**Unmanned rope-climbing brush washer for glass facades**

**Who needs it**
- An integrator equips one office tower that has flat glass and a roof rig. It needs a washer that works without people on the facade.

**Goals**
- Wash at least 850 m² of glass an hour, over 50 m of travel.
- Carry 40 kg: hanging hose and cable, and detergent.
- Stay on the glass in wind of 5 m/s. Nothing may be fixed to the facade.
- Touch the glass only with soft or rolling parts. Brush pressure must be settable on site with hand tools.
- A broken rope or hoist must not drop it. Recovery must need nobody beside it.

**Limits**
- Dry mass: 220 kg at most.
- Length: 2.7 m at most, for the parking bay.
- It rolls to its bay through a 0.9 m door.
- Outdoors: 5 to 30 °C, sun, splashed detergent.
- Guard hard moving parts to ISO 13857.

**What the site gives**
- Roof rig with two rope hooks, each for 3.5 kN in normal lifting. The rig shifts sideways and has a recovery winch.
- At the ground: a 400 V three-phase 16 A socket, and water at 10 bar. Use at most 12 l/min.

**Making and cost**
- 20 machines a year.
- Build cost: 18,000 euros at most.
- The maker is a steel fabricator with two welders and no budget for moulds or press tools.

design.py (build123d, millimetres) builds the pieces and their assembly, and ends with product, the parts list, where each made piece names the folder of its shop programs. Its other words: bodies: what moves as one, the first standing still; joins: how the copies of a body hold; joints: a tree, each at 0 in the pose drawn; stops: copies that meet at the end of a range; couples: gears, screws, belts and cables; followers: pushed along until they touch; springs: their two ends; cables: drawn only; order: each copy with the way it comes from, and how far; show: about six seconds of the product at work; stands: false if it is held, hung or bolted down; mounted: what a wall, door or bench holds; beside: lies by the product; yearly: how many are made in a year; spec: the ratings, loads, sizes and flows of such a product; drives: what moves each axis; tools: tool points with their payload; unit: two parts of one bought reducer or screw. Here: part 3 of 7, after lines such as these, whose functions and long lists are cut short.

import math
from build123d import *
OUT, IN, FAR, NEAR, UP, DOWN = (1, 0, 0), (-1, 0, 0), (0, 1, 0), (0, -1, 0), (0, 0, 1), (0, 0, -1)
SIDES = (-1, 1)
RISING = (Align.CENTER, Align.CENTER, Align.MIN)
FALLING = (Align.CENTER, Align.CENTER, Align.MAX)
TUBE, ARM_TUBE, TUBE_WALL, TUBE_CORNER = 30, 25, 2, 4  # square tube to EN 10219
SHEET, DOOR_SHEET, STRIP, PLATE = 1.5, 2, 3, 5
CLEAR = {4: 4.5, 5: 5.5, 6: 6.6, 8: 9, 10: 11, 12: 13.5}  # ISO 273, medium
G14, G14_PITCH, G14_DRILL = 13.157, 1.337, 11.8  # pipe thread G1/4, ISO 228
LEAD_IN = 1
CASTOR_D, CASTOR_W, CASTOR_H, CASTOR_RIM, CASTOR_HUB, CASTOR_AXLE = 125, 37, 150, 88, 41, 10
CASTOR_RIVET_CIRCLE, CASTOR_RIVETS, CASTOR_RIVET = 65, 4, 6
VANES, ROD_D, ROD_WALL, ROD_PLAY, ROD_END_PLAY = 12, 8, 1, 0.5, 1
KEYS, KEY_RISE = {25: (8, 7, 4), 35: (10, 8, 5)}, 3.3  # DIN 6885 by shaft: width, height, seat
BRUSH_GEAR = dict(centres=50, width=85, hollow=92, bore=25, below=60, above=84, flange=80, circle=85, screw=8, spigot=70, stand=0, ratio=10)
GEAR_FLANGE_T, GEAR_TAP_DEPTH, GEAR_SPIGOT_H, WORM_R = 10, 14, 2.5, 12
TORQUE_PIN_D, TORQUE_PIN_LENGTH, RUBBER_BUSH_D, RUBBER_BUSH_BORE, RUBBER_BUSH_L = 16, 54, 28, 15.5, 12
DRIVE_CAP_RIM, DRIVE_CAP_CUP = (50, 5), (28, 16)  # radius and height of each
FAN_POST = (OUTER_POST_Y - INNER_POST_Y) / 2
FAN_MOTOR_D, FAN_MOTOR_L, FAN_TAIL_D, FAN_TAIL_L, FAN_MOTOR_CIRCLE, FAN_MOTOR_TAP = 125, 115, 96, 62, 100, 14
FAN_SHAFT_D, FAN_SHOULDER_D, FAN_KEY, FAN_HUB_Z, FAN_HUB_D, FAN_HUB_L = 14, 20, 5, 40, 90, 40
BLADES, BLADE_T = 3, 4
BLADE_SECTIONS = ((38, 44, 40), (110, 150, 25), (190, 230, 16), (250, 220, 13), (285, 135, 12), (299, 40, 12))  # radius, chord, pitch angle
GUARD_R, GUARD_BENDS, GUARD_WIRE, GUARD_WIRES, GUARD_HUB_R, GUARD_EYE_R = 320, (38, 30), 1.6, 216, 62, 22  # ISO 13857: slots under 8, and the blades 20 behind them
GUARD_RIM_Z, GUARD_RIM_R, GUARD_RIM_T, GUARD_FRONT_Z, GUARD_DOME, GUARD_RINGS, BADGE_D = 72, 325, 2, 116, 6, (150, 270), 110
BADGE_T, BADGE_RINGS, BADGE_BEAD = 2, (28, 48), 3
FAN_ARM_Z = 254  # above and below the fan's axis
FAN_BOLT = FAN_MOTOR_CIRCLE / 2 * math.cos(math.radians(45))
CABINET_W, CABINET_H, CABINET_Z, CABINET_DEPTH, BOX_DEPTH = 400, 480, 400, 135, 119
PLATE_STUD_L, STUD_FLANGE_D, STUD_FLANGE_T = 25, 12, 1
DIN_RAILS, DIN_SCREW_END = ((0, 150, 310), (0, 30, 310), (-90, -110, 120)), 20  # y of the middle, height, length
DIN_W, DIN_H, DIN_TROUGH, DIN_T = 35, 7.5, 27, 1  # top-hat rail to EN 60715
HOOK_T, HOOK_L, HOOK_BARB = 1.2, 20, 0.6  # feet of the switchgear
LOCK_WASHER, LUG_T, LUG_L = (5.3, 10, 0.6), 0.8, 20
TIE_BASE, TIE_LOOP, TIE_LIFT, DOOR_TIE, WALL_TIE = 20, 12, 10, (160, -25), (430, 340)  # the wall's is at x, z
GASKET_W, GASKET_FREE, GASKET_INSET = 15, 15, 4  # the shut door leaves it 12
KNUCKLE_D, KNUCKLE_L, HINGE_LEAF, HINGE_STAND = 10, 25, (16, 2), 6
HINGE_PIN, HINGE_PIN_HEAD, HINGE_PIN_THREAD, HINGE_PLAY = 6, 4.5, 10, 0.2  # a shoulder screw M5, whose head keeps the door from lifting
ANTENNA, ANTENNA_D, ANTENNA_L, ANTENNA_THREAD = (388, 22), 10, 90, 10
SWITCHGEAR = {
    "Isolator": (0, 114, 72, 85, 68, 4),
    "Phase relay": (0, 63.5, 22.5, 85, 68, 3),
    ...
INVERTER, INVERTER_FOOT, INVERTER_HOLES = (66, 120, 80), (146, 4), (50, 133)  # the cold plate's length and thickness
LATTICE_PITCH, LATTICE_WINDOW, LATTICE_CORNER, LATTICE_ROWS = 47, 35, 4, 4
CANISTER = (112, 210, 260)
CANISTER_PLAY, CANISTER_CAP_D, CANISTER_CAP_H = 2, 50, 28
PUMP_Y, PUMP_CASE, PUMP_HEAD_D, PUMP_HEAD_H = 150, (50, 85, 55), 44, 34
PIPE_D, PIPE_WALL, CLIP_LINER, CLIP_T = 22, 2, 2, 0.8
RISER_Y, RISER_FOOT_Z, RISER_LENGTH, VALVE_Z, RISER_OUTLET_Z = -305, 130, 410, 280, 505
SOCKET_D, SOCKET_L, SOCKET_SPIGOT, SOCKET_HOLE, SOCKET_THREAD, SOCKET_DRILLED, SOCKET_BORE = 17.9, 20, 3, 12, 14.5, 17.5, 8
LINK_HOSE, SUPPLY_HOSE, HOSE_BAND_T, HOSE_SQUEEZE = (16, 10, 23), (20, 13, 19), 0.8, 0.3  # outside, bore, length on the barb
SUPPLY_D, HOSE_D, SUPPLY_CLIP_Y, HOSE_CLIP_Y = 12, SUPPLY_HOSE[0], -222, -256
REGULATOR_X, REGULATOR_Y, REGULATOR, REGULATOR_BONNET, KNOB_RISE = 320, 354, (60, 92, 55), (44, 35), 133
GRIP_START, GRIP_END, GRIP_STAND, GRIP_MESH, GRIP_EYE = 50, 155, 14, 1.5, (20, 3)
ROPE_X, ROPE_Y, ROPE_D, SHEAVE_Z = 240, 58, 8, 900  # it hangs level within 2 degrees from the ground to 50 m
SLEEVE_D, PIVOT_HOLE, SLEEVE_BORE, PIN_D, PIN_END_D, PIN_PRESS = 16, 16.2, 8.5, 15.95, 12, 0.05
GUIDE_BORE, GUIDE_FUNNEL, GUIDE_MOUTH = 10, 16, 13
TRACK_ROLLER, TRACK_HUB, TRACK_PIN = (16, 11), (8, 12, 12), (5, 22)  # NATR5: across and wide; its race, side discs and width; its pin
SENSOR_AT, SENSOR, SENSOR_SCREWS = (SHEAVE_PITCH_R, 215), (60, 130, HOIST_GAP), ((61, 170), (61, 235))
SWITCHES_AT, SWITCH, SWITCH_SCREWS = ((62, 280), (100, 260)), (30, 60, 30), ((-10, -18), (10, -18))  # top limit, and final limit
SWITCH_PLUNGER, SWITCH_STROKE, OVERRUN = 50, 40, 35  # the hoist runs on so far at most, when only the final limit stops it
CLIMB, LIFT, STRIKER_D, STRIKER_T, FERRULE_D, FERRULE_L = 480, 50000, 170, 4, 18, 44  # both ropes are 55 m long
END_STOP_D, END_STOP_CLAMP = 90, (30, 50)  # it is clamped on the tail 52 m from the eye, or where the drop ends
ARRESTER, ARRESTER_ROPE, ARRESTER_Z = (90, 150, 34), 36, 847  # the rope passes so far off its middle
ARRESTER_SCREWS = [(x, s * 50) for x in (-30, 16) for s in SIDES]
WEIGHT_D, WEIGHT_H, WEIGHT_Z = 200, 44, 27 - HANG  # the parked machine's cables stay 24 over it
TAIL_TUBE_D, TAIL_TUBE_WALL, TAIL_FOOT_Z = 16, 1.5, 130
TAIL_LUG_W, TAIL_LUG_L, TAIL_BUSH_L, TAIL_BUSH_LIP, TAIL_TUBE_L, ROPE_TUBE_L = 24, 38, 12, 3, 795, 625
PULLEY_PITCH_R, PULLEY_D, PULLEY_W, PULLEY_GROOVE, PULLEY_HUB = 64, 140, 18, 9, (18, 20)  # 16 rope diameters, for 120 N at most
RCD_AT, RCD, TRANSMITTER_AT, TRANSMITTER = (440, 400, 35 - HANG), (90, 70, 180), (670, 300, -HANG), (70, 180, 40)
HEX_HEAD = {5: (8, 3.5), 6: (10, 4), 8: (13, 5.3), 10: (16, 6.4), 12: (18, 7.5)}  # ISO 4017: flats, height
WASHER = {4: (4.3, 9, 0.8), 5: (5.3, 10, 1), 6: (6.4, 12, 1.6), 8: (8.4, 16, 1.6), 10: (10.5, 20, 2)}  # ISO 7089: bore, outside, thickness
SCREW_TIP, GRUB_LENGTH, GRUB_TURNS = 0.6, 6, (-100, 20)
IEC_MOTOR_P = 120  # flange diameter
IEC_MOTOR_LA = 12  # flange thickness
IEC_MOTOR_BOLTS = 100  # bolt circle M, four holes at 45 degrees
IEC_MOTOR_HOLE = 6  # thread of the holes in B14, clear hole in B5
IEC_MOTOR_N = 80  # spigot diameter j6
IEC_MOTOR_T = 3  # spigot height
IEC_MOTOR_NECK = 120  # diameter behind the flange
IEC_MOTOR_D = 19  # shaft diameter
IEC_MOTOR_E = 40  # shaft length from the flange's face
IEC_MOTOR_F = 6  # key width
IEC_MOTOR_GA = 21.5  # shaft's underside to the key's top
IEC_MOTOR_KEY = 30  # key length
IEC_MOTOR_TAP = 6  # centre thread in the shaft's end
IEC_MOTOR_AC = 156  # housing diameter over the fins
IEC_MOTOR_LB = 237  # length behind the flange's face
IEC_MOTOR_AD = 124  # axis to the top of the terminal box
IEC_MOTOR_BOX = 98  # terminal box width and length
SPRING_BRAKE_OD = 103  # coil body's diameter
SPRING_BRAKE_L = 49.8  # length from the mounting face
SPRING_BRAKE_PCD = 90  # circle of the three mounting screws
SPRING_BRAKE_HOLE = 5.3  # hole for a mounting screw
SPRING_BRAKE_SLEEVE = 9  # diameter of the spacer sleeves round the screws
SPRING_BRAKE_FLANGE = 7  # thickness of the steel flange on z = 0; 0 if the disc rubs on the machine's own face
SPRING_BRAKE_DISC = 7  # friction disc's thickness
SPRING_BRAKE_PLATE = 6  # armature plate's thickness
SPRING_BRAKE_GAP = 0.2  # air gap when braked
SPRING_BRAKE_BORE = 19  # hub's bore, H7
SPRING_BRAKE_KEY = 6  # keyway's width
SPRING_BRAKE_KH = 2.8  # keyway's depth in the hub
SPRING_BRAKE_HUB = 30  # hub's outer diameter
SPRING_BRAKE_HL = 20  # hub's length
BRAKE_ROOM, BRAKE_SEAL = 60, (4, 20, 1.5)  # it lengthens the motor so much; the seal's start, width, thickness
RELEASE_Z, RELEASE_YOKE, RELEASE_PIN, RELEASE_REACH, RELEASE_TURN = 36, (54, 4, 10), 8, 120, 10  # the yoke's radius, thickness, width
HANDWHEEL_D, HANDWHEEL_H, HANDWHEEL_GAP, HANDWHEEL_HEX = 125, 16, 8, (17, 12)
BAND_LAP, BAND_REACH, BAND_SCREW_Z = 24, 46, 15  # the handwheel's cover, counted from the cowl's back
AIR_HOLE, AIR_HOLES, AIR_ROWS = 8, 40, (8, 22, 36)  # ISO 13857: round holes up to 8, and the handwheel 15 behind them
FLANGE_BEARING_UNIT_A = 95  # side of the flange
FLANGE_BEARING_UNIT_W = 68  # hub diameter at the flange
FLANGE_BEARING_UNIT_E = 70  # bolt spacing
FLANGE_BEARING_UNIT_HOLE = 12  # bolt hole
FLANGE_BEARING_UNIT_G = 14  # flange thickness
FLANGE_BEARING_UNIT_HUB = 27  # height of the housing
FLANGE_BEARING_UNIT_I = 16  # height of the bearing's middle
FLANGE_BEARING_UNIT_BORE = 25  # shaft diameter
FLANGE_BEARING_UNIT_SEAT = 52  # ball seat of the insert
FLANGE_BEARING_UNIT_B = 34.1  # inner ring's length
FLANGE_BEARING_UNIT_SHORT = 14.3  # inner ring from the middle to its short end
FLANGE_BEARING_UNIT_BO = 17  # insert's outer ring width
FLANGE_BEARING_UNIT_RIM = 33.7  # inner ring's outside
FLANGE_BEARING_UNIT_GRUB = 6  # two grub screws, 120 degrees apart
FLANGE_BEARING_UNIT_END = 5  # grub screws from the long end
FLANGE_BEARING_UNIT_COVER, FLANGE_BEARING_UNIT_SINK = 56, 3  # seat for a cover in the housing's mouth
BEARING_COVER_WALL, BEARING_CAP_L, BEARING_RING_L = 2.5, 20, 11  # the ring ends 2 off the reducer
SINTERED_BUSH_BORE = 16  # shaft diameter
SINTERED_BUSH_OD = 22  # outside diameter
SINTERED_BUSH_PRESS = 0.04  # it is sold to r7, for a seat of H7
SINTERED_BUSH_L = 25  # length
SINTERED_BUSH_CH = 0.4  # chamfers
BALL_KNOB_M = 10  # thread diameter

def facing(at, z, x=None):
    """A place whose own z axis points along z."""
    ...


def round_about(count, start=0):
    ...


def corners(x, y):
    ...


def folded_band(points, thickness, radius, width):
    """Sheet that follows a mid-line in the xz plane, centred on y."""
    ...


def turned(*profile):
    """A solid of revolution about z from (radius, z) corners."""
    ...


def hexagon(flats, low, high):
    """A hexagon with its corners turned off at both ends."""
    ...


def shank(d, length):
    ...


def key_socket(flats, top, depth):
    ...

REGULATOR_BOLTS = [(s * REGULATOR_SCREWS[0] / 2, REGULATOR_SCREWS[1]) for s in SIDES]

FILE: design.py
def make_castor_centre():
    half = [(CASTOR_AXLE / 2 + 0.1, 0.2 - CASTOR_HUB / 2), (12, 0.2 - CASTOR_HUB / 2), (14, -12), (24, -12), (28, -4), (37, -4), (41, -15), (CASTOR_RIM / 2, -15)]
    with BuildPart() as centre:
        add(turned(*half, *[(r, -z) for r, z in reversed(half)]))
        with PolarLocations(CASTOR_RIVET_CIRCLE / 2, CASTOR_RIVETS, 45):  # hollow rivets join its two pressed halves
            Cylinder(CASTOR_RIVET / 2 + 1, 10)
            Hole(CASTOR_RIVET / 2)
    return centre.part


def make_castor_tyre():
    with BuildPart() as tyre:
        Cylinder(CASTOR_D / 2, CASTOR_W)
        fillet(tyre.edges().filter_by(GeomType.CIRCLE), 0.3 * CASTOR_W)
        Hole(CASTOR_RIM / 2)
    return tyre.part


# Worm reducers: the hollow output shaft runs along z, the worm along x, the motor's flange faces -x

MOTOR_BOLTS = corners(*[IEC_MOTOR_BOLTS * math.cos(math.radians(45))] * 2)


def gear_bolts(gear):
    return corners(*[gear["circle"] * math.cos(math.radians(45))] * 2)


def gear_taps(gear):
    return [((x, y, z), way) for z, way in ((-gear["width"] / 2, UP), (gear["width"] / 2 + gear["stand"], DOWN)) for x, y in gear_bolts(gear)]


def worm_axis(gear, x):
    return facing((x, gear["centres"], 0), OUT, NEAR)


def worm_wheel_room(gear, play):
    r, hub, end = gear["centres"] - WORM_R - 1 + play, gear["bore"] / 2 + 7.5 + play, gear["hollow"] / 2
    return turned((0, -end), (hub, -end), (hub, -12 - play), (r, -12 - play), (r, 12 + play), (hub, 12 + play), (hub, end), (0, end))


def worm_room(gear, play):
    start, neck, end = IEC_MOTOR_T + 1 - gear["flange"], IEC_MOTOR_E + 4 - gear["flange"] + play, gear["below"] - 8 + play
    return turned((0, start), (15 + play, start), (15 + play, neck), (WORM_R + play, neck), (WORM_R + play, end), (0, end))


def make_reducer_case(gear):
    half, side = gear["below"], gear["width"] / 2
    with BuildPart() as case:
        with Locations((0, -half)):
            Box(2 * half, half + gear["above"], gear["width"] - 8, align=(Align.CENTER, Align.MIN, Align.CENTER))
        fillet(case.edges().filter_by(Axis.Z), 10)
        with Locations(*[(0, gear["centres"] + 14, s * side) for s in SIDES]):  # cooling ribs
            with GridLocations(half / 4, 0, 6, 1):
                Box(half / 4 - 5, gear["above"] - gear["centres"] - 6, 20, mode=Mode.SUBTRACT)
        with Locations((0, 0, gear["stand"] / 2)):
            Cylinder(gear["circle"] / 2 + 8, gear["width"] + gear["stand"])
            Cylinder(gear["spigot"] / 2, gear["width"] + gear["stand"] + 2 * GEAR_SPIGOT_H)
        with Locations((0, 0, side)):
            Cylinder(gear["bore"] + 2, side, align=RISING, mode=Mode.SUBTRACT)
        with Locations(*[facing(at, way) for at, way in gear_taps(gear)]):
            Cylinder(gear["screw"] / 2, GEAR_TAP_DEPTH, align=RISING, mode=Mode.SUBTRACT)
        with Locations(worm_axis(gear, -gear["flange"])):  # IEC 80 B14
            Cylinder(IEC_MOTOR_P / 2, GEAR_FLANGE_T, align=RISING)
            Cylinder(32, gear["flange"] - half + 10, align=RISING)
            Cylinder(IEC_MOTOR_N / 2 + 0.02, IEC_MOTOR_T + 0.5, align=RISING, mode=Mode.SUBTRACT)
            with Locations(*MOTOR_BOLTS):
                Cylinder(CLEAR[6] / 2, GEAR_FLANGE_T, align=RISING, mode=Mode.SUBTRACT)
            with Locations(*[(x, y + math.copysign(12, y), GEAR_FLANGE_T) for x, y in MOTOR_BOLTS]):  # spanner room, open to the sides
                Box(16, 40, 34, align=RISING, mode=Mode.SUBTRACT)
            Cylinder(15.1, IEC_MOTOR_E, align=RISING, mode=Mode.SUBTRACT)
        add(worm_wheel_room(gear, 0.1), mode=Mode.SUBTRACT)
        with Locations(worm_axis(gear, 0)):
            add(worm_room(gear, 0.1), mode=Mode.SUBTRACT)
    return case.part


def make_reducer_wheel(gear):
    with BuildPart() as wheel:
        add(worm_wheel_room(gear, 0))
        Hole(gear["bore"] / 2)
        Box(KEYS[gear["bore"]][0], gear["bore"] / 2 + KEY_RISE, 2 * gear["hollow"], align=(Align.CENTER, Align.MIN, Align.CENTER), mode=Mode.SUBTRACT)
    return wheel.part


def make_reducer_worm(gear):
    """Along z, with a keyed bore for the motor."""
    with BuildPart() as worm:
        add(worm_room(gear, 0))
        with Locations((0, 0, -gear["flange"])):
            Cylinder(IEC_MOTOR_D / 2, IEC_MOTOR_E, align=RISING, mode=Mode.SUBTRACT)
            Box(IEC_MOTOR_F, IEC_MOTOR_GA - IEC_MOTOR_D / 2 + 0.3, IEC_MOTOR_E, align=(Align.CENTER, Align.MIN, Align.MIN), mode=Mode.SUBTRACT)
    return worm.part


def make_rubber_bush():
    with BuildPart() as bush:
        add(turned((RUBBER_BUSH_BORE / 2, -3), (RUBBER_BUSH_D / 2 + 4, -3), (RUBBER_BUSH_D / 2 + 4, 0), (RUBBER_BUSH_D / 2, 0), (RUBBER_BUSH_D / 2, RUBBER_BUSH_L - 3), (RUBBER_BUSH_BORE / 2, RUBBER_BUSH_L - 3)))
    return bush.part


def make_drive_cap():
    """Closed; it fits round the reducer's outer spigot and covers the shaft's end."""
    spigot, (rim_r, flange), (cup, height) = (BRUSH_GEAR["spigot"] + ROD_PLAY) / 2, DRIVE_CAP_RIM, DRIVE_CAP_CUP
    with BuildPart() as cap:
        add(turned((spigot, 0), (rim_r, 0), (rim_r, flange), (cup, flange), (cup, height), (0, height), (0, height - 2), (cup - 2, height - 2), (cup - 2, flange - 2), (spigot, flange - 2)))
        with Locations(*gear_bolts(BRUSH_GEAR)):
            Hole(CLEAR[8] / 2)
    return cap.part


# Fans: the motor's face lies on z = 0, the air leaves along +z

FAN_GLAND = (0, -FAN_TAIL_D / 2 - 14, -FAN_MOTOR_L - FAN_TAIL_L / 2)
FAN_SHAFT_END = FAN_HUB_Z + FAN_HUB_L
GUARD_LUGS = corners(2 * FAN_POST, 2 * FAN_ARM_Z)


def make_fan_motor():
    with BuildPart() as motor:
        Cylinder(FAN_MOTOR_D / 2, FAN_MOTOR_L, align=FALLING)
        fillet(motor.edges().group_by(Axis.Z)[0], 10)
        with Locations((0, 0, -FAN_MOTOR_L / 2 + 2)):  # shallow cooling flutes
            with PolarLocations(FAN_MOTOR_D / 2, 24, 7.5):
                Box(6, 7, FAN_MOTOR_L - 40, mode=Mode.SUBTRACT)
        Cylinder(FAN_TAIL_D / 2, FAN_MOTOR_L + FAN_TAIL_L, align=FALLING)  # terminal cover
        fillet(motor.edges().group_by(Axis.Z)[0], 14)
        with Locations(facing(FAN_GLAND, FAR)):
            Cylinder(9, 20, align=RISING)
        with Locations(*corners(2 * FAN_BOLT, 2 * FAN_BOLT)):
            Cylinder(6 / 2, FAN_MOTOR_TAP, align=FALLING, mode=Mode.SUBTRACT)
        Cylinder(FAN_SHOULDER_D / 2 + 0.1, FAN_MOTOR_L - 5, align=FALLING, mode=Mode.SUBTRACT)
        with Locations((0, 0, -25)):
            Cylinder(32.2, 65.4, align=FALLING, mode=Mode.SUBTRACT)
    return motor.part


def make_fan_rotor():
    shoulder, seat = FAN_SHOULDER_D / 2, FAN_SHAFT_D / 2
    with BuildPart() as rotor:
        add(turned((0, 6 - FAN_MOTOR_L), (shoulder, 6 - FAN_MOTOR_L), (shoulder, -90.2), (32, -90.2), (32, -25.2), (shoulder, -25.2), (shoulder, FAN_HUB_Z),
                   (seat, FAN_HUB_Z), (seat, FAN_SHAFT_END - LEAD_IN), (seat - LEAD_IN, FAN_SHAFT_END), (0, FAN_SHAFT_END)))
        with Locations((0, seat, FAN_HUB_Z + FAN_HUB_L / 2)):  # key 5 x 5, DIN 6885
            Box(FAN_KEY, 4, 25)
        with Locations((0, 0, FAN_SHAFT_END)):
            Cylinder(5 / 2, 15, align=FALLING, mode=Mode.SUBTRACT)
    return rotor.part


def blade():
    with BuildPart() as part:
        for radius, chord, angle in BLADE_SECTIONS:
            with BuildSketch(Plane((radius, 0, FAN_HUB_Z + FAN_HUB_L / 2), x_dir=FAR, z_dir=OUT)):
                with BuildLine(Rot(0, 0, -angle)):
                    camber = 0.04 * chord
                    ThreePointArc((-chord / 2, camber / 2), (0, -camber / 2), (chord / 2, camber / 2))
                    Line((chord / 2, camber / 2), (chord / 2, camber / 2 + BLADE_T / 2))
                    ThreePointArc((chord / 2, camber / 2 + BLADE_T / 2), (0, BLADE_T - camber / 2), (-chord / 2, camber / 2 + BLADE_T / 2))
                    Line((-chord / 2, camber / 2 + BLADE_T / 2), (-chord / 2, camber / 2))
                make_face()
        loft()
    return part.part


def make_impeller():  # the blades are cambered as sold
    with BuildPart() as impeller:
        with Locations((0, 0, FAN_HUB_Z)):
            Cylinder(FAN_HUB_D / 2, FAN_HUB_L, align=RISING)
        with PolarLocations(0, BLADES, 90):
            add(blade())
        Hole(FAN_SHAFT_D / 2)
        Box(FAN_KEY, FAN_SHAFT_D / 2 + 2.3, 2 * GUARD_FRONT_Z, align=(Align.CENTER, Align.MIN, Align.CENTER), mode=Mode.SUBTRACT)
    return impeller.part


def guard_height(r, hub_z, corner_z):
    return hub_z + (corner_z - hub_z) * (r - GUARD_HUB_R) / (GUARD_R - GUARD_HUB_R)


def guard_rim():
    with BuildSketch() as rim_sketch:
        Circle(GUARD_RIM_R)
        for x, y in GUARD_LUGS:
            SlotCenterPoint((0.97 * x, 0.97 * y), (x, y), ARM_TUBE - 3)
        Circle(GUARD_R - 3, mode=Mode.SUBTRACT)
        with Locations(*GUARD_LUGS):
            Circle(CLEAR[6] / 2, mode=Mode.SUBTRACT)
    return rim_sketch.sketch


def guard_rings(hub_z, corner_z):
    """Sections of the hub plate and of the rings that tie the wires."""
    with BuildSketch(Plane.XZ) as rings:
        with Locations(*[(r, guard_height(r, hub_z, corner_z)) for r in GUARD_RINGS]):
            Rectangle(2 * GUARD_WIRE, 2 * GUARD_WIRE)
        with Locations((GUARD_HUB_R, hub_z)):
            Rectangle(GUARD_HUB_R - GUARD_EYE_R, STRIP, align=(Align.MAX, Align.CENTER))
    return rings.sketch


def guard_wires(hub_z, corner_z, rim_z, bend):
    """Radial wires; every second one starts at the inner ring."""
    wires = [folded_band([(r, guard_height(r, hub_z, corner_z)), (GUARD_R, corner_z), (GUARD_R, rim_z + GUARD_WIRE / 2)], GUARD_WIRE, bend, GUARD_WIRE)
             for r in (GUARD_HUB_R - 3, GUARD_RINGS[0])]
    return [turn * wires[i % 2] for i, turn in enumerate(round_about(GUARD_WIRES, 1))]


def make_rear_guard():
    level = 1.5 * STRIP
    with BuildPart() as guard:
        extrude(Pos(0, 0, GUARD_RIM_Z) * guard_rim(), amount=GUARD_RIM_T)
        revolve(guard_rings(level, level), axis=Axis.Z)
        with Locations(*corners(2 * FAN_BOLT, 2 * FAN_BOLT)):
            Hole(CLEAR[6] / 2)
        add(guard_wires(level, level, GUARD_RIM_Z, GUARD_BENDS[0]))
    return guard.part


def make_front_guard():
    with BuildPart() as guard:
        extrude(Pos(0, 0, GUARD_RIM_Z + GUARD_RIM_T) * guard_rim(), amount=GUARD_RIM_T)
        revolve(guard_rings(GUARD_FRONT_Z + GUARD_DOME, GUARD_FRONT_Z), axis=Axis.Z)
        add(guard_wires(GUARD_FRONT_Z + GUARD_DOME, GUARD_FRONT_Z, GUARD_RIM_Z + GUARD_RIM_T, GUARD_BENDS[1]))
    return guard.part


def make_guard_badge():
    """A cap with a raised rim and a raised ring."""
    with BuildPart() as badge:
        add(turned((0, -STRIP - 1), (GUARD_EYE_R, -STRIP - 1), (GUARD_EYE_R, 0), (BADGE_D / 2, 0), (BADGE_D / 2 - 3, BADGE_T), (0, BADGE_T)))
        with Locations((0, 0, BADGE_T)):
            for radius in BADGE_RINGS:
                Torus(radius, BADGE_BEAD / 2)
    return badge.part


# Electrics: z = 0 is the face of the gear plate


def make_din_rail(length):
    web, flange = DIN_TROUGH / 2 - DIN_T / 2, DIN_H - DIN_T / 2
    with BuildPart() as rail:
        add(folded_band([(-DIN_W / 2, flange), (-web, flange), (-web, DIN_T / 2), (web, DIN_T / 2), (web, flange), (DIN_W / 2, flange)], DIN_T, 0.5, length), rotation=(0, 0, 90))
        with GridLocations(length - 2 * DIN_SCREW_END, 0, 2, 1):
            Hole(CLEAR[4] / 2)
    return rail.part

def make_switchgear(name):
    width, height, depth, terminals = SWITCHGEAR[name][2:]
    shoulder = depth - 20
    with BuildPart() as unit:
        with Locations((0, 0, 3)):
            Box(width, height, shoulder - 3, align=RISING)
            Box(width, max(45, height - 45), depth - 3, align=RISING)
        with Locations((0, 0, DIN_H)):  # two sprung hooks clip over the rail's lips
            Box(width, DIN_W, DIN_T, align=FALLING, mode=Mode.SUBTRACT)
            Box(width, DIN_W - 2 * HOOK_BARB, DIN_H, align=FALLING, mode=Mode.SUBTRACT)
        with GridLocations(0, DIN_W + 3 * HOOK_T, 1, 2):
            Box(width, HOOK_T, HOOK_L, align=RISING, mode=Mode.SUBTRACT)
        with GridLocations(0, DIN_W - HOOK_T, 1, 2):
            with Locations((0, 0, DIN_H)):
                Box(width, HOOK_T, HOOK_L - DIN_H, align=RISING, mode=Mode.SUBTRACT)
        with Locations((0, 0, shoulder)):
            with GridLocations(width / terminals, height - 9, terminals, 2):
                Cylinder(2, 6, mode=Mode.SUBTRACT)
        with Locations((0, 0, depth)):
            Box(width - 8, 14, 4, mode=Mode.SUBTRACT)
    return unit.part


def make_inverter():
    """It has no fins or fan of its own: its cold plate lies on z = 0, on heat paste."""
    width, height, depth = INVERTER
    with BuildPart() as inverter:
        Box(width, *INVERTER_FOOT, align=RISING)
        Box(width, height, depth, align=RISING)
        with GridLocations(*INVERTER_HOLES, 2, 2):
            Hole(CLEAR[4] / 2)
        with Locations((0, 0, depth)):
            with GridLocations(width / 6, height - 9, 6, 2):
                Cylinder(2, 6, mode=Mode.SUBTRACT)
            Box(width - 8, 14, 4, mode=Mode.SUBTRACT)
    return inverter.part


def make_hinge_post():
    """The lower half, tapped for the pin; its leaf lies on the box."""
    with BuildPart() as post:
        Cylinder(KNUCKLE_D / 2, KNUCKLE_L, align=FALLING)
        Cylinder(5 / 2, HINGE_PIN_THREAD + 3, align=FALLING, mode=Mode.SUBTRACT)
        with Locations((0, -HINGE_STAND)):
            Box(*HINGE_LEAF, KNUCKLE_L, align=(Align.MAX, Align.MIN, Align.MAX))
    return post.part


def make_hinge_flag():
    """The upper half; its leaf reaches past the box to the door."""
    with BuildPart() as flag:
        Cylinder(KNUCKLE_D / 2, KNUCKLE_L, align=RISING)
        with Locations((0, -HINGE_STAND)):
            Box(*HINGE_LEAF, KNUCKLE_L, align=Align.MIN)
            Box(2 * HINGE_STAND, 1, 2 * KNUCKLE_L, mode=Mode.SUBTRACT)
        Hole(HINGE_PIN / 2 + 0.1)
    return flag.part


def make_hinge_pin():
    """Its shoulder stands on z = 0."""
    neck = KNUCKLE_L + HINGE_PLAY
    with BuildPart() as pin:
        add(turned((0, 0), (HINGE_PIN / 2, 0), (HINGE_PIN / 2, neck), (KNUCKLE_D / 2, neck), (KNUCKLE_D / 2, neck + HINGE_PIN_HEAD), (0, neck + HINGE_PIN_HEAD)))
        add(key_socket(3, neck + HINGE_PIN_HEAD, 2.5), mode=Mode.SUBTRACT)
        add(shank(5, HINGE_PIN_THREAD))
    return pin.part


def make_weld_stud(d, length):
    with BuildPart() as stud:
        add(shank(d, length), rotation=(180, 0, 0))
        Cylinder(STUD_FLANGE_D / 2, STUD_FLANGE_T, align=RISING)
    return stud.part


def make_earth_lug():
    with BuildPart() as lug:
        with BuildSketch():
            Circle(LOCK_WASHER[1] / 2)
            Rectangle(LUG_L - 8, 4, align=(Align.MIN, Align.CENTER))
            Circle(LOCK_WASHER[0] / 2, mode=Mode.SUBTRACT)
        extrude(amount=LUG_T)
        with Locations(facing((LUG_L, 0, 2.5), IN)):  # crimp barrel
            Cylinder(2.4, 10, align=RISING)
    return lug.part


def make_cable_tie():
    """On an adhesive base; the wires run along y."""
    with BuildPart() as tie:
        Box(TIE_BASE, TIE_BASE, 2, align=RISING)
        Box(8, 8, TIE_LIFT - TIE_LOOP / 2 - 0.5, align=RISING)
        with BuildSketch(Plane((0, 0, TIE_LIFT), z_dir=FAR)):
            Circle(TIE_LOOP / 2 + 1.2)
            Circle(TIE_LOOP / 2, mode=Mode.SUBTRACT)
        extrude(amount=2, both=True)
    return tie.part


def make_antenna():
    r = ANTENNA_D / 2
    with BuildPart() as antenna:
        add(turned((0, 0), (r + 3, 0), (r + 3, 12), (r, 16), (r - 1, ANTENNA_L), (0, ANTENNA_L)))
        fillet(antenna.edges().group_by(Axis.Z)[-1], 3)
        add(shank(ANTENNA_THREAD, 10))
    return antenna.part


def make_door_gasket():
    w, h = CABINET_W - 2 * GASKET_INSET, CABINET_H - 2 * GASKET_INSET
    with BuildPart() as gasket:
        with BuildSketch():
            RectangleRounded(w, h, 6)
            Rectangle(w - 2 * GASKET_W, h - 2 * GASKET_W, mode=Mode.SUBTRACT)
        extrude(amount=-GASKET_FREE)
    return gasket.part


def make_limit_switch():
    with BuildPart() as switch:
        Box(*SWITCH, align=RISING)
        fillet(switch.edges().filter_by(Axis.Y), 2)
        with Locations(facing((0, SWITCH[1] / 2, SWITCH[2] / 2), FAR)):
            Cylinder(8, 6, align=RISING)
            Cylinder(4.1, 12, mode=Mode.SUBTRACT)
            Cylinder(5.6, SWITCH_STROKE + 4, align=FALLING, mode=Mode.SUBTRACT)
        with Locations(*SWITCH_SCREWS):
            Hole(CLEAR[4] / 2)
    return switch.part


def make_limit_plunger():
    with BuildPart() as plunger:
        with Locations(facing((0, SWITCH[1] / 2, SWITCH[2] / 2), FAR)):
            add(turned((0, -4), (5.5, -4), (5.5, 0), (4, 0), (4, SWITCH_PLUNGER - 1), (3, SWITCH_PLUNGER), (0, SWITCH_PLUNGER)))
    return plunger.part


def make_plug():
    """IEC 60309, 16 A, five poles; the cable enters at z = 0."""
    with BuildPart() as plug:
        add(turned((0, 0), (12, 0), (16, 25), (26, 40), (28, 90), (33, 90), (33, 98), (28, 98), (28, 135), (25, 135), (25, 100), (0, 100)))
        with Locations((0, 0, 100)):
            with PolarLocations(13, 5):
                Cylinder(2.5, 32, align=RISING)
    return plug.part


def make_residual_current_device():
    """With the only breaker, in the supply cable beside the plug, where it guards the whole cable and is reset from the ground; the cable runs along z."""
    with BuildPart() as device:
        Box(*RCD, align=RISING)
        fillet(device.edges(), 8)
        with Locations(facing((0, -RCD[1] / 2, RCD[2] / 2), NEAR, OUT)):  # the flap over its lever and test button
            Box(RCD[0] - 20, RCD[2] / 2, 6, align=RISING)
    return device.part


def make_radio_transmitter():
    with BuildPart() as transmitter:
        Box(*TRANSMITTER, align=RISING)
        fillet(transmitter.edges(), 8)
        with Locations((0, -20, TRANSMITTER[2])):  # up, down, fans, brush both ways, water, dosing, reset
            with GridLocations(28, 28, 2, 4):
                Cylinder(9, 3, align=RISING)
        with Locations((0, 60, TRANSMITTER[2])):  # stop
            Cylinder(15, 14, align=RISING)
    return transmitter.part


# Water fittings; a male G1/4 points to -z


def male_end(flats):
    with BuildPart() as end:
        add(hexagon(flats, 0, 7))
        add(shank(G14, 9))
    return end.part


def make_nozzle():
    with BuildPart() as nozzle:
        add(male_end(14))
        Cylinder(5.5, 14, align=RISING)
        Cylinder(3, 20, mode=Mode.SUBTRACT)
        Hole(1.2 / 2)
        with Locations((0, 0, 14)):  # the slit spreads the fan along the bar
            Box(12, 1.5, 4, mode=Mode.SUBTRACT)
    return nozzle.part


def make_hose_end(outside, bore, length):
    """The length of a hose that sits on its barb; the rest is drawn among the cables"""
    with BuildPart() as end:
        Cylinder(outside / 2, length, align=FALLING)
        Hole(bore / 2)
    return end.part


def make_hose_band(outside, bore, length):
    with BuildPart() as band:
        with Locations((0, 0, -length / 2)):
            Cylinder((outside - HOSE_SQUEEZE) / 2 + HOSE_BAND_T, length - 6)
        Hole((outside - HOSE_SQUEEZE) / 2)
    return band.part


def make_drain_valve():
    with BuildPart() as valve:
        add(male_end(17))
        add(turned((0, 0), (8, 0), (8, 26), (4.5, 30), (4.5, 48), (0, 48)))
        Cylinder(3, 30, mode=Mode.SUBTRACT)
    return valve.part


VALVE_INLET = (0, 46, HOSE_CLIP_Y - RISER_Y - PIPE_D / 2 - SOCKET_L)
VALVE_GLAND = (42, 23, 30)


def make_water_valve():
    """The coil points to +x, the strainer and the hose tail to +y."""
    with BuildPart() as valve:
        add(male_end(17))
        with Locations((0, 0, 6)):
            Box(24, 30, 50, align=RISING)
        with Locations(facing((12, 0, 30), OUT)):
            Cylinder(13, 10, align=RISING)
            with Locations((0, 0, 10)):
                Box(34, 34, 40, align=RISING)
            Cylinder(6, 56, align=RISING)
        with Locations(facing(VALVE_GLAND, NEAR)):
            Cylinder(6, 8, align=RISING)
        with Locations(facing(VALVE_INLET, NEAR)):
            add(turned((0, 0), (6, 0), (7, 6), (6.5, 6), (6.5, 20), (10, 20), (10, 34), (0, 34)))
            Cylinder(4.5, VALVE_INLET[1] + 4, align=RISING, mode=Mode.SUBTRACT)
        Cylinder(4, 2 * VALVE_INLET[2], mode=Mode.SUBTRACT)
    return valve.part


REGULATOR_PORTS = [(-REGULATOR[0] / 2, s * 22, REGULATOR[2] / 2) for s in SIDES]  # water in, water out
REGULATOR_NIPPLES = [(REGULATOR[0] / 2 + 12, s * 22, REGULATOR[2] / 2) for s in SIDES]  # detergent
REGULATOR_GAUGE = (0, REGULATOR[1] / 2, REGULATOR[2] / 2 + 10)


def make_regulator():
    bonnet_d, bonnet_h = REGULATOR_BONNET
    top = REGULATOR[2] + bonnet_h
    with BuildPart() as regulator:
        Box(*REGULATOR, align=RISING)
        chamfer(regulator.edges().filter_by(Axis.Z), 5)
        add(turned((0, REGULATOR[2]), (bonnet_d / 2 + 4, REGULATOR[2]), (bonnet_d / 2 + 4, REGULATOR[2] + 8), (bonnet_d / 2, REGULATOR[2] + 8), (bonnet_d / 2 - 6, top),
                   (BALL_KNOB_M / 2, top), (BALL_KNOB_M / 2, KNOB_RISE + 16), (0, KNOB_RISE + 16)))
        add(hexagon(HEX_HEAD[10][0], top, top + 8))
        with Locations(*[facing(at, OUT) for at in REGULATOR_PORTS], facing(REGULATOR_GAUGE, NEAR)):
            Cylinder(G14 / 2, 15, align=RISING, mode=Mode.SUBTRACT)
        with Locations(*[facing(at, IN) for at in REGULATOR_NIPPLES]):
            Cylinder(3, 14, align=RISING)
        with Locations(*REGULATOR_BOLTS):
            Cylinder(6 / 2, 14, align=RISING, mode=Mode.SUBTRACT)
    return regulator.part


def make_canister():
    with BuildPart() as canister:
        Box(*CANISTER, align=RISING)
        fillet(canister.edges(), 14)
        with Locations((0, CANISTER[1] / 2 - 40, CANISTER[2])):
            Cylinder(CANISTER_CAP_D / 2, CANISTER_CAP_H, align=RISING)
        with BuildSketch(Plane((0, -22, CANISTER[2]), x_dir=FAR, z_dir=OUT)):  # handle
            RectangleRounded(124, 2 * CANISTER_CAP_H + 8, 18)
            RectangleRounded(96, 2 * CANISTER_CAP_H - 18, 8, mode=Mode.SUBTRACT)
        extrude(amount=11, both=True)
    return canister.part


PUMP_SCREWS = [(0, s * LATTICE_PITCH / 2) for s in SIDES]
PUMP_RISE = 12  # of the case's middle over its screws
PUMP_UNDER = PUMP_RISE - PUMP_CASE[1] / 2


def make_pump_case():
    """Its back lies on z = 0, y is up."""
    with BuildPart() as case:
        with Locations((0, PUMP_RISE)):
            Box(*PUMP_CASE, align=RISING)
        fillet(case.edges().filter_by(Axis.X).group_by(Axis.Z)[-1].sort_by(Axis.Y)[-1], 28)
        fillet(case.faces().filter_by(Axis.X).edges().filter_by(lambda edge: edge.center().Z > 1), 5)
        with Locations(*PUMP_SCREWS):
            Cylinder(4 / 2, 11, align=RISING, mode=Mode.SUBTRACT)
    return case.part


def make_pump_head():
    with BuildPart() as head:
        with Locations(facing((0, PUMP_UNDER, PUMP_CASE[2] / 2), NEAR, OUT)):
            Cylinder(PUMP_HEAD_D / 2, PUMP_HEAD_H, align=RISING)
            with GridLocations(0, 24, 1, 2):
                Cylinder(3, PUMP_HEAD_H + 10, align=RISING)
    return head.part


def make_hose_coupling():
    """Claw coupling; the hose enters at z = 0."""
    with BuildPart() as coupling:
        add(turned((5, 0), (11, 0), (11, 30), (15, 30), (15, 40), (25, 44), (25, 52), (5, 52)))
        with Locations((0, 0, 52)):
            with PolarLocations(20, 2):
                Box(6, 14, 10, align=RISING)
    return coupling.part


# Rope gear


def make_arrester():
    with BuildPart() as arrester:
        Box(*ARRESTER, align=RISING)
        fillet(arrester.edges().filter_by(Axis.Z).group_by(Axis.X)[0], 10)
        with Locations(facing((ARRESTER_ROPE, 0, ARRESTER[2] / 2), FAR)):
            Cylinder(8, ARRESTER[1] + 12)
            Hole(GUIDE_BORE / 2)
        with Locations(facing((-ARRESTER[0] / 2, 10, ARRESTER[2] / 2), IN)):  # reset knob
            Cylinder(10, 14, align=RISING)
        with Locations(*ARRESTER_SCREWS):
            Cylinder(8 / 2, 16, align=RISING, mode=Mode.SUBTRACT)
    return arrester.part


def make_load_sensor():
    """The rope runs between three rollers, which also take its side pull; they are not drawn"""
    with BuildPart() as sensor:
        Box(*SENSOR)
        fillet(sensor.edges().filter_by(Axis.Z), 6)
        with Locations(facing((0, SENSOR[1] / 2, 0), FAR)):
            CounterSinkHole(GUIDE_BORE / 2, GUIDE_FUNNEL / 2, counter_sink_angle=90)
        with Locations(*[(x - SENSOR_AT[0], y - SENSOR_AT[1]) for x, y in SENSOR_SCREWS]):
            Hole(CLEAR[8] / 2)
    return sensor.part


def make_tension_weight():  # the wedge in its bore is not drawn
    with BuildPart() as weight:
        Cylinder(WEIGHT_D / 2, WEIGHT_H, align=RISING)
        fillet(weight.edges().filter_by(GeomType.CIRCLE), 4)
        Hole(ROPE_D / 2)
    return weight.part


def make_end_stop():
    """It rises with the end of the tail, opens the bottom limit switch, and cannot pass the tail tube."""
    with BuildPart() as stop:
        Cylinder(END_STOP_D / 2, STRIKER_T, align=RISING)
        Cylinder(END_STOP_CLAMP[0] / 2, END_STOP_CLAMP[1], align=RISING)
        Hole(ROPE_D / 2)
    return stop.part


def make_line_grip(d):
    """Its eye lies on z = 0 and its sleeve runs along x."""
    (eye_d, eye_t), axis = GRIP_EYE, GRIP_STAND + d / 2
    with BuildPart() as grip:
        Cylinder(eye_d / 2, eye_t, align=RISING)
        with BuildSketch(Plane.XZ):  # the bail
            Polygon((eye_d / 2 - 2, 0), (eye_d / 2 + 2, 0), (GRIP_START + 6, GRIP_STAND), (GRIP_START, GRIP_STAND), (eye_d / 2 - 2, eye_t), align=None)
        extrude(amount=eye_t, both=True)
        with Locations(facing((GRIP_START, 0, axis), OUT)):
            Cylinder(d / 2 + GRIP_MESH, GRIP_END - GRIP_START, align=RISING)
            Hole(d / 2)
        Hole(WASHER[8][0] / 2)
    return grip.part


def make_tail_pulley():  # the balls of its bearing are not drawn
    half = [(PULLEY_HUB[0] / 2 + 0.1, -PULLEY_W / 2), (22, -PULLEY_W / 2), (25, -4), (50, -4), (53, -PULLEY_W / 2), (PULLEY_D / 2, -PULLEY_W / 2),
            (PULLEY_D / 2, -PULLEY_GROOVE / 2 - 2), (PULLEY_PITCH_R + 0.5, -PULLEY_GROOVE / 2 + 0.1)]
    with BuildPart() as pulley:
        add(turned(*half, *[(r, -z) for r, z in reversed(half)]))
        Torus(PULLEY_PITCH_R + (PULLEY_GROOVE - ROPE_D) / 2, PULLEY_GROOVE / 2, mode=Mode.SUBTRACT)
    return pulley.part


def make_track_roller():
    with BuildPart() as roller:
        Cylinder(TRACK_ROLLER[0] / 2, TRACK_ROLLER[1])
        chamfer(roller.edges().filter_by(GeomType.CIRCLE), 0.3)
        Hole(TRACK_HUB[0] / 2 + 0.05)
    return roller.part


def make_track_roller_hub():  # its needles are not drawn
    race, disc, width = TRACK_HUB
    with BuildPart() as hub:
        Cylinder(disc / 2, width)
        Cylinder(disc / 2, TRACK_ROLLER[1] + 0.1, mode=Mode.SUBTRACT)
        Cylinder(race / 2, width)
        Hole(TRACK_PIN[0] / 2)
    return hub.part


def make_spring_dowel(d, length):  # its slit is not drawn
    with BuildPart() as pin:
        Cylinder(d / 2, length, align=FALLING)
        chamfer(pin.edges().filter_by(GeomType.CIRCLE), 0.4)
        Hole(0.3 * d)
    return pin.part


def make_tail_bush():
    """Its rounded mouth keeps the rope off the edge of the tube."""
    bore, seat, lip = GUIDE_BORE / 2, (TAIL_TUBE_D + PIN_PRESS) / 2 - TAIL_TUBE_WALL, TAIL_TUBE_D / 2 + 1
    with BuildPart() as bush:
        add(turned((bore, -TAIL_BUSH_L), (seat - LEAD_IN / 2, -TAIL_BUSH_L), (seat, LEAD_IN - TAIL_BUSH_L), (seat, 0), (lip, 0), (lip, TAIL_BUSH_LIP), (bore, TAIL_BUSH_LIP)))
        fillet(bush.edges().group_by(Axis.Z)[-1], 1.8)
    return bush.part


def make_rope_hook():
    """Pressed ferrule, thimble and master link; the rope leaves at z = 0."""
    with BuildPart() as hook:
        Cylinder(FERRULE_D / 2, FERRULE_L, align=RISING)
        with Locations(Location((0, 0, 62), (90, 0, 0))):
            Torus(17, 5)
        with Locations(Location((0, 0, 116), (0, 90, 0))):
            Torus(29, 7)
    return hook.part


def make_striker():
    """Crimped on the ferrule of the main rope; it meets the top and the final limit switch."""
    with BuildPart() as striker:
        Cylinder(STRIKER_D / 2, STRIKER_T, align=RISING)
        with Locations((0, 0, STRIKER_T)):
            Cylinder(FERRULE_D / 2 + STRIP, FERRULE_L / 2, align=RISING)
            Cylinder(FERRULE_D / 2, FERRULE_L, align=RISING, mode=Mode.SUBTRACT)
        Hole(GUIDE_BORE / 2)
    return striker.part


# Induction motor, IEC 80 B14


def make_iec_motor_housing():
    front, back = -0.19 * IEC_MOTOR_AC - IEC_MOTOR_LA, -IEC_MOTOR_LB + 0.4 * IEC_MOTOR_AC  # the finned part
    with BuildPart() as housing:
        with BuildSketch(Plane.XY.offset(front)):
            Circle(IEC_MOTOR_AC * 0.44)
            with PolarLocations(IEC_MOTOR_AC * 0.45, 36):
                Rectangle(IEC_MOTOR_AC * 0.1, IEC_MOTOR_AC * 0.018)
            Circle(IEC_MOTOR_AC / 2, mode=Mode.INTERSECT)
        extrude(amount=back - front)
        with Locations((0, 0, front)):
            Cylinder(IEC_MOTOR_AC * 0.48, IEC_MOTOR_AC * 0.12, align=(Align.CENTER, Align.CENTER, Align.MAX))  # front shield
            Cylinder(IEC_MOTOR_NECK / 2, -front, align=(Align.CENTER, Align.CENTER, Align.MIN))
        with Locations((0, 0, -IEC_MOTOR_LA / 2)):
            Cylinder(IEC_MOTOR_P / 2, IEC_MOTOR_LA)
        with Locations((0, 0, IEC_MOTOR_T / 2)):
            Cylinder(IEC_MOTOR_N / 2, IEC_MOTOR_T)
        with PolarLocations(IEC_MOTOR_BOLTS / 2, 4, 45):
            Cylinder(IEC_MOTOR_HOLE / 2, 2 * IEC_MOTOR_LA, mode=Mode.SUBTRACT)
        with Locations((0, IEC_MOTOR_AD - 1, front - IEC_MOTOR_BOX * 0.62)):
            Box(IEC_MOTOR_BOX, IEC_MOTOR_AD - IEC_MOTOR_AC * 0.4, IEC_MOTOR_BOX, align=(Align.CENTER, Align.MAX, Align.CENTER))  # terminal box
        with Locations((0, IEC_MOTOR_AD - 4, front - IEC_MOTOR_BOX * 0.62)):
            Box(IEC_MOTOR_BOX + 4, 8, IEC_MOTOR_BOX + 4)  # its lid
            with GridLocations(IEC_MOTOR_BOX - 10, 0.1, 2, 1):
                with Locations((0, 4, IEC_MOTOR_BOX / 2 - 5), (0, 4, 5 - IEC_MOTOR_BOX / 2)):
                    Box(6, 2, 6, mode=Mode.SUBTRACT)  # screws, sunk
        with Locations(*[Location((s * IEC_MOTOR_BOX / 2, (IEC_MOTOR_AD + IEC_MOTOR_AC / 2) / 2 - 4, front - IEC_MOTOR_BOX * 0.62), (0, 90, 0)) for s in SIDES]):
            Cylinder(IEC_MOTOR_AD * 0.08, 6)  # a cable entry on each side; the spare one is plugged
        Cylinder(IEC_MOTOR_D / 2 + 0.1, 3 * IEC_MOTOR_LB, mode=Mode.SUBTRACT)
    return housing.part


def make_iec_motor_cowl(longer=0):
    back = -IEC_MOTOR_LB - longer
    with BuildPart() as cowl:
        with Locations((0, 0, back)):
            Cylinder(IEC_MOTOR_AC / 2, IEC_MOTOR_AC * 0.4 + longer, align=(Align.CENTER, Align.CENTER, Align.MIN))
        fillet(cowl.edges().group_by(Axis.Z)[0], IEC_MOTOR_AC * 0.05)
        with Locations((0, 0, back + 3)):
            Cylinder(IEC_MOTOR_AC * 0.47, IEC_MOTOR_AC, align=(Align.CENTER, Align.CENTER, Align.MIN), mode=Mode.SUBTRACT)
        with BuildSketch(Plane.XY.offset(back)):
            for k in (0.36, 0.3, 0.24, 0.18, 0.12):
                Circle(IEC_MOTOR_AC * (k + 0.018))
                Circle(IEC_MOTOR_AC * (k - 0.018), mode=Mode.SUBTRACT)
            with PolarLocations(0, 3):
                Rectangle(IEC_MOTOR_AC, IEC_MOTOR_AC * 0.04, mode=Mode.SUBTRACT)  # spokes
        extrude(amount=4, mode=Mode.SUBTRACT)  # air grille
    return cowl.part


def make_iec_motor_shaft(longer=0):
    with BuildPart() as shaft:
        with Locations((0, 0, IEC_MOTOR_E)):
            Cylinder(IEC_MOTOR_D / 2, IEC_MOTOR_E + IEC_MOTOR_LB + longer - 0.1 * IEC_MOTOR_AC, align=(Align.CENTER, Align.CENTER, Align.MAX))
        chamfer(shaft.edges().group_by(Axis.Z)[-1], IEC_MOTOR_D * 0.05)
        with Locations((0, IEC_MOTOR_GA - IEC_MOTOR_D / 2, IEC_MOTOR_E / 2)):
            Box(IEC_MOTOR_F, IEC_MOTOR_D / 2, IEC_MOTOR_KEY, align=(Align.CENTER, Align.MAX, Align.CENTER))  # key
        with Locations((0, 0, IEC_MOTOR_E)):
            Cylinder(IEC_MOTOR_TAP / 2, 4 * IEC_MOTOR_TAP, mode=Mode.SUBTRACT)
        with Locations((0, 0, -IEC_MOTOR_LB - longer + 0.2 * IEC_MOTOR_AC)):
            Cylinder(IEC_MOTOR_AC * 0.1, IEC_MOTOR_AC * 0.16)  # fan
            with PolarLocations(IEC_MOTOR_AC * 0.22, 7):
                Box(IEC_MOTOR_AC * 0.28, 3, IEC_MOTOR_AC * 0.16)
    return shaft.part


# The hoist's brake motor: the brake sits sealed on its rear shield, a hand release stands out of the cowl, and a handwheel winds it without power

BRAKE_Z, BRAKE_MOTOR_BACK = 0.4 * IEC_MOTOR_AC - IEC_MOTOR_LB, -IEC_MOTOR_LB - BRAKE_ROOM
HANDWHEEL_Z = BRAKE_MOTOR_BACK - HANDWHEEL_GAP
BAND_SCREWS = [turn * Pos(IEC_MOTOR_AC / 2, 0, BAND_SCREW_Z) * Rot(0, 90, 0) for turn in round_about(4, 45)]  # from the cowl's back


def make_brake_motor_cowl():
    swing = IEC_MOTOR_AC / 2 * math.tan(math.radians(RELEASE_TURN))
    with BuildPart() as cowl:
        add(make_iec_motor_cowl(BRAKE_ROOM))
        Cylinder(IEC_MOTOR_D / 2 + 1, -BRAKE_MOTOR_BACK, align=FALLING, mode=Mode.SUBTRACT)
        with BuildSketch(Plane((0, 0, BRAKE_Z - RELEASE_Z - swing / 2), x_dir=UP, z_dir=NEAR)):  # the release's slot
            SlotCenterToCenter(swing, RELEASE_PIN + 1)
        extrude(amount=IEC_MOTOR_AC, mode=Mode.SUBTRACT)
        with Locations(*[Pos(0, 0, BRAKE_MOTOR_BACK) * screw for screw in BAND_SCREWS]):  # for the handwheel's cover
            Cylinder(4 / 2, 12, mode=Mode.SUBTRACT)
    return cowl.part


def make_brake_motor_shaft():
    with BuildPart() as shaft:
        add(make_iec_motor_shaft(BRAKE_ROOM))
        with Locations((0, 0, HANDWHEEL_Z - HANDWHEEL_H)):
            Cylinder(IEC_MOTOR_D / 2, BRAKE_ROOM, align=RISING)
        with Locations((0, 0, BRAKE_Z - SPRING_BRAKE_FLANGE), (0, 0, HANDWHEEL_Z + SPRING_BRAKE_HL - HANDWHEEL_H)):  # keys for brake and handwheel
            Box(IEC_MOTOR_F, IEC_MOTOR_GA - IEC_MOTOR_D / 2, SPRING_BRAKE_HL, align=(Align.CENTER, Align.MIN, Align.MAX))
    return shaft.part


def make_handwheel():
    """A smooth disc, with a hexagon for a cordless driver."""
    flats, height = HANDWHEEL_HEX
    with BuildPart() as wheel:
        Cylinder(HANDWHEEL_D / 2, HANDWHEEL_H + STRIP, align=FALLING)
        fillet(wheel.edges().filter_by(GeomType.CIRCLE), 6)
        add(hexagon(flats, -HANDWHEEL_H - STRIP - height, -HANDWHEEL_H))
        Cylinder(IEC_MOTOR_D / 2, HANDWHEEL_H, align=FALLING, mode=Mode.SUBTRACT)
        Box(SPRING_BRAKE_KEY, IEC_MOTOR_D / 2 + SPRING_BRAKE_KH, HANDWHEEL_H, align=(Align.CENTER, Align.MIN, Align.MAX), mode=Mode.SUBTRACT)
    return wheel.part


def make_handwheel_band():
    """A rolled strip that slips over the cowl; its holes leave the motor's fan its air."""
    r = IEC_MOTOR_AC / 2
    with BuildPart() as band:
        with Locations((0, 0, BAND_LAP)):
            Cylinder(r + SHEET, BAND_LAP + BAND_REACH, align=FALLING)
        Hole(r)
        with Locations(*BAND_SCREWS):
            Cylinder(CLEAR[4] / 2, 4 * SHEET, mode=Mode.SUBTRACT)
        with Locations(*[Pos(0, 0, -z) * turn * Pos(r, 0) * Rot(0, 90, 0) for z in AIR_ROWS for turn in round_about(AIR_HOLES, 180 / AIR_HOLES)]):
            Cylinder(AIR_HOLE / 2, 4 * SHEET, mode=Mode.SUBTRACT)
    return band.part


def make_handwheel_lid():
    with BuildPart() as lid:
        Cylinder(IEC_MOTOR_AC / 2 + SHEET, SHEET, align=FALLING)
    return lid.part


def make_brake_seal():
    start, width, thickness = BRAKE_SEAL
    with BuildPart() as seal:
        with Locations((0, 0, start)):
            Cylinder(SPRING_BRAKE_OD / 2 + thickness, width, align=RISING)
        Hole(SPRING_BRAKE_OD / 2)
    return seal.part


def make_brake_release():
    """A yoke on two pins in the brake's body; the bolts by which it lifts the plate are not drawn"""
    radius, thickness, width = RELEASE_YOKE
    with BuildPart() as release:
        with BuildSketch(Plane.XY.offset(RELEASE_Z)):
            Circle(radius + thickness)
            Circle(radius, mode=Mode.SUBTRACT)
            with Locations((0, -width / 2)):
                Rectangle(4 * radius, 2 * radius, align=(Align.CENTER, Align.MAX), mode=Mode.SUBTRACT)
        extrude(amount=width / 2, both=True)
        with Locations(*[facing((s * (radius + 1), 0, RELEASE_Z), (-s, 0, 0)) for s in SIDES]):
            Cylinder(RELEASE_PIN / 2, width, align=RISING)
        with Locations(facing((0, radius + 1, RELEASE_Z), FAR)):
            Cylinder(RELEASE_PIN / 2, RELEASE_REACH - radius, align=RISING)
        with Locations((0, RELEASE_REACH, RELEASE_Z)):
            Sphere(width)
    return release.part


def spring_brake_helper(d, low, high):
    """Upright round bars where the three screws pass."""
    with BuildPart() as bars:
        with Locations(*[(SPRING_BRAKE_PCD / 2 * math.cos(math.radians(a)), SPRING_BRAKE_PCD / 2 * math.sin(math.radians(a)), (low + high) / 2) for a in (90, 210, 330)]):
            Cylinder(d / 2, high - low)
    return bars.part


def make_spring_brake_body():
    low = SPRING_BRAKE_FLANGE + SPRING_BRAKE_DISC + SPRING_BRAKE_PLATE + SPRING_BRAKE_GAP
    with BuildPart() as body:
        with Locations((0, 0, (low + SPRING_BRAKE_L) / 2)):
            Cylinder(SPRING_BRAKE_OD / 2, SPRING_BRAKE_L - low)
        chamfer(body.edges().group_by(Axis.Z)[-1], 0.01 * SPRING_BRAKE_OD)
        with Locations((0, 0, SPRING_BRAKE_L)):
            Cylinder(SPRING_BRAKE_PCD * 0.36, 1.6, mode=Mode.SUBTRACT)  # shallow recess on the back
        add(spring_brake_helper(SPRING_BRAKE_SLEEVE, 0, low + 1))
        if SPRING_BRAKE_FLANGE:
            with Locations((0, 0, SPRING_BRAKE_FLANGE / 2)):
                Cylinder(SPRING_BRAKE_OD / 2, SPRING_BRAKE_FLANGE)
        with Locations((0, 0, SPRING_BRAKE_L / 2)):
            Cylinder(SPRING_BRAKE_HUB / 2 + 0.5, SPRING_BRAKE_L, mode=Mode.SUBTRACT)
        add(spring_brake_helper(SPRING_BRAKE_HOLE, 0, SPRING_BRAKE_L), mode=Mode.SUBTRACT)
        with Locations(*[facing((s * (RELEASE_YOKE[0] + 1), 0, RELEASE_Z), (-s, 0, 0)) for s in SIDES]):  # for the release's pins
            Cylinder(RELEASE_PIN / 2 + 0.05, RELEASE_YOKE[2] + 0.2, align=RISING, mode=Mode.SUBTRACT)
    return body.part


def make_spring_brake_plate():
    low = SPRING_BRAKE_FLANGE + SPRING_BRAKE_DISC
    with BuildPart() as plate:
        with Locations((0, 0, low + SPRING_BRAKE_PLATE / 2)):
            Cylinder(SPRING_BRAKE_OD / 2 - 0.5, SPRING_BRAKE_PLATE)
            Cylinder(SPRING_BRAKE_HUB / 2 + 0.5, SPRING_BRAKE_PLATE, mode=Mode.SUBTRACT)
        add(spring_brake_helper(SPRING_BRAKE_SLEEVE + 0.4, low, low + SPRING_BRAKE_PLATE), mode=Mode.SUBTRACT)  # it slides on the sleeves
    return plate.part


def make_spring_brake_rotor():
    with BuildPart() as rotor:
        with Locations((0, 0, SPRING_BRAKE_FLANGE + SPRING_BRAKE_DISC / 2)):
            Cylinder((SPRING_BRAKE_PCD - SPRING_BRAKE_SLEEVE) / 2 - 1, SPRING_BRAKE_DISC)
        with Locations((0, 0, SPRING_BRAKE_FLANGE + SPRING_BRAKE_HL / 2)):
            Cylinder(SPRING_BRAKE_HUB / 2, SPRING_BRAKE_HL)
            Cylinder(SPRING_BRAKE_BORE / 2, SPRING_BRAKE_HL, mode=Mode.SUBTRACT)
            Box(SPRING_BRAKE_KEY, SPRING_BRAKE_BORE / 2 + SPRING_BRAKE_KH, SPRING_BRAKE_HL, align=(Align.CENTER, Align.MIN, Align.CENTER), mode=Mode.SUBTRACT)
    return rotor.part


# Bearing unit UCF205


def make_flange_bearing_unit_housing():
    with BuildPart() as housing:
        with BuildSketch():
            RectangleRounded(FLANGE_BEARING_UNIT_A, FLANGE_BEARING_UNIT_A, (FLANGE_BEARING_UNIT_A - FLANGE_BEARING_UNIT_E) / 2)
        extrude(amount=FLANGE_BEARING_UNIT_G)
        fillet(housing.edges().group_by(Axis.Z)[-1], 1.5)
        with Locations((0, 0, FLANGE_BEARING_UNIT_G)):
            Cone(FLANGE_BEARING_UNIT_W / 2 - 0.5, 0.46 * FLANGE_BEARING_UNIT_W, FLANGE_BEARING_UNIT_HUB - FLANGE_BEARING_UNIT_G, align=(Align.CENTER, Align.CENTER, Align.MIN))
        with Locations(Pos(0, 0, (FLANGE_BEARING_UNIT_G + FLANGE_BEARING_UNIT_HUB) / 2 + 1) * Rot(0, 0, -90) * Rot(0, 90, 0)):  # the grease nipple
            Cylinder(3.5, FLANGE_BEARING_UNIT_W / 2 + 4, align=(Align.CENTER, Align.CENTER, Align.MIN))
            Cylinder(2.2, FLANGE_BEARING_UNIT_W / 2 + 8, align=(Align.CENTER, Align.CENTER, Align.MIN))
        with Locations((0, 0, FLANGE_BEARING_UNIT_I)):
            Sphere(FLANGE_BEARING_UNIT_SEAT / 2 + 0.05, mode=Mode.SUBTRACT)  # the insert swivels in this seat
        with Locations((0, 0, FLANGE_BEARING_UNIT_I / 2)):
            Box(FLANGE_BEARING_UNIT_SEAT + 0.1, FLANGE_BEARING_UNIT_BO + 0.6, FLANGE_BEARING_UNIT_I, mode=Mode.SUBTRACT)  # the insert goes in here, turned on edge
        Cylinder(0.42 * FLANGE_BEARING_UNIT_A, 0.7 * FLANGE_BEARING_UNIT_G, mode=Mode.SUBTRACT)  # the back is hollow
        with Locations((0, 0, FLANGE_BEARING_UNIT_HUB)):  # a cover sits in the mouth
            Cylinder(FLANGE_BEARING_UNIT_COVER / 2, 2 * FLANGE_BEARING_UNIT_SINK, mode=Mode.SUBTRACT)
        with GridLocations(FLANGE_BEARING_UNIT_E, FLANGE_BEARING_UNIT_E, 2, 2):
            Cylinder(FLANGE_BEARING_UNIT_HOLE / 2, 3 * FLANGE_BEARING_UNIT_G, mode=Mode.SUBTRACT)
    return housing.part


def make_bearing_cap():
    """Closed; the bead that snaps into the housing's groove is not drawn"""
    r = (FLANGE_BEARING_UNIT_COVER + PIN_PRESS) / 2
    inside, top = r - BEARING_COVER_WALL, BEARING_CAP_L - BEARING_COVER_WALL
    with BuildPart() as cap:
        add(turned((inside, 0), (r, 0), (r, BEARING_CAP_L), (0, BEARING_CAP_L), (0, top), (inside, top)))
    return cap.part


def make_bearing_ring():
    """The same cover, cut short to let the shaft through."""
    with BuildPart() as ring:
        add(make_bearing_cap())
        split(bisect_by=Plane.XY.offset(BEARING_RING_L), keep=Keep.BOTTOM)
    return ring.part


def make_flange_bearing_unit_outer_ring():
    with BuildPart(Plane.XY.offset(FLANGE_BEARING_UNIT_I)) as ring:
        Sphere(FLANGE_BEARING_UNIT_SEAT / 2)
        Cylinder(FLANGE_BEARING_UNIT_SEAT, FLANGE_BEARING_UNIT_BO, mode=Mode.INTERSECT)
        Cylinder(FLANGE_BEARING_UNIT_RIM / 2 + 0.05, FLANGE_BEARING_UNIT_BO, mode=Mode.SUBTRACT)
        with Locations((0, 0, -FLANGE_BEARING_UNIT_BO / 2), (0, 0, FLANGE_BEARING_UNIT_BO / 2)):
            Cylinder(0.2 * FLANGE_BEARING_UNIT_RIM + 0.3 * FLANGE_BEARING_UNIT_SEAT, 2.4, mode=Mode.SUBTRACT)  # the seals lie a little deep
    return ring.part


def make_flange_bearing_unit_inner_ring():
    with BuildPart(Plane.XY.offset(FLANGE_BEARING_UNIT_I - FLANGE_BEARING_UNIT_SHORT)) as ring:
        Cylinder(FLANGE_BEARING_UNIT_RIM / 2, FLANGE_BEARING_UNIT_B, align=(Align.CENTER, Align.CENTER, Align.MIN))
        chamfer(ring.edges().filter_by(GeomType.CIRCLE), 0.6)
        Cylinder(FLANGE_BEARING_UNIT_BORE / 2, 3 * FLANGE_BEARING_UNIT_B, mode=Mode.SUBTRACT)
        with Locations(*[Pos(0, 0, FLANGE_BEARING_UNIT_B - FLANGE_BEARING_UNIT_END) * Rot(0, 0, turn) * Rot(0, 90, 0) for turn in GRUB_TURNS]):
            Cylinder(FLANGE_BEARING_UNIT_GRUB / 2, FLANGE_BEARING_UNIT_RIM, align=RISING, mode=Mode.SUBTRACT)
    return ring.part


# Sintered bush


def make_sintered_bush_bush():
    with BuildPart() as bush:
        Cylinder((SINTERED_BUSH_OD + SINTERED_BUSH_PRESS) / 2, SINTERED_BUSH_L, align=(Align.CENTER, Align.CENTER, Align.MIN))
        Cylinder(SINTERED_BUSH_BORE / 2, 3 * SINTERED_BUSH_L, mode=Mode.SUBTRACT)
        chamfer(bush.edges().filter_by(GeomType.CIRCLE), SINTERED_BUSH_CH)
    return bush.part
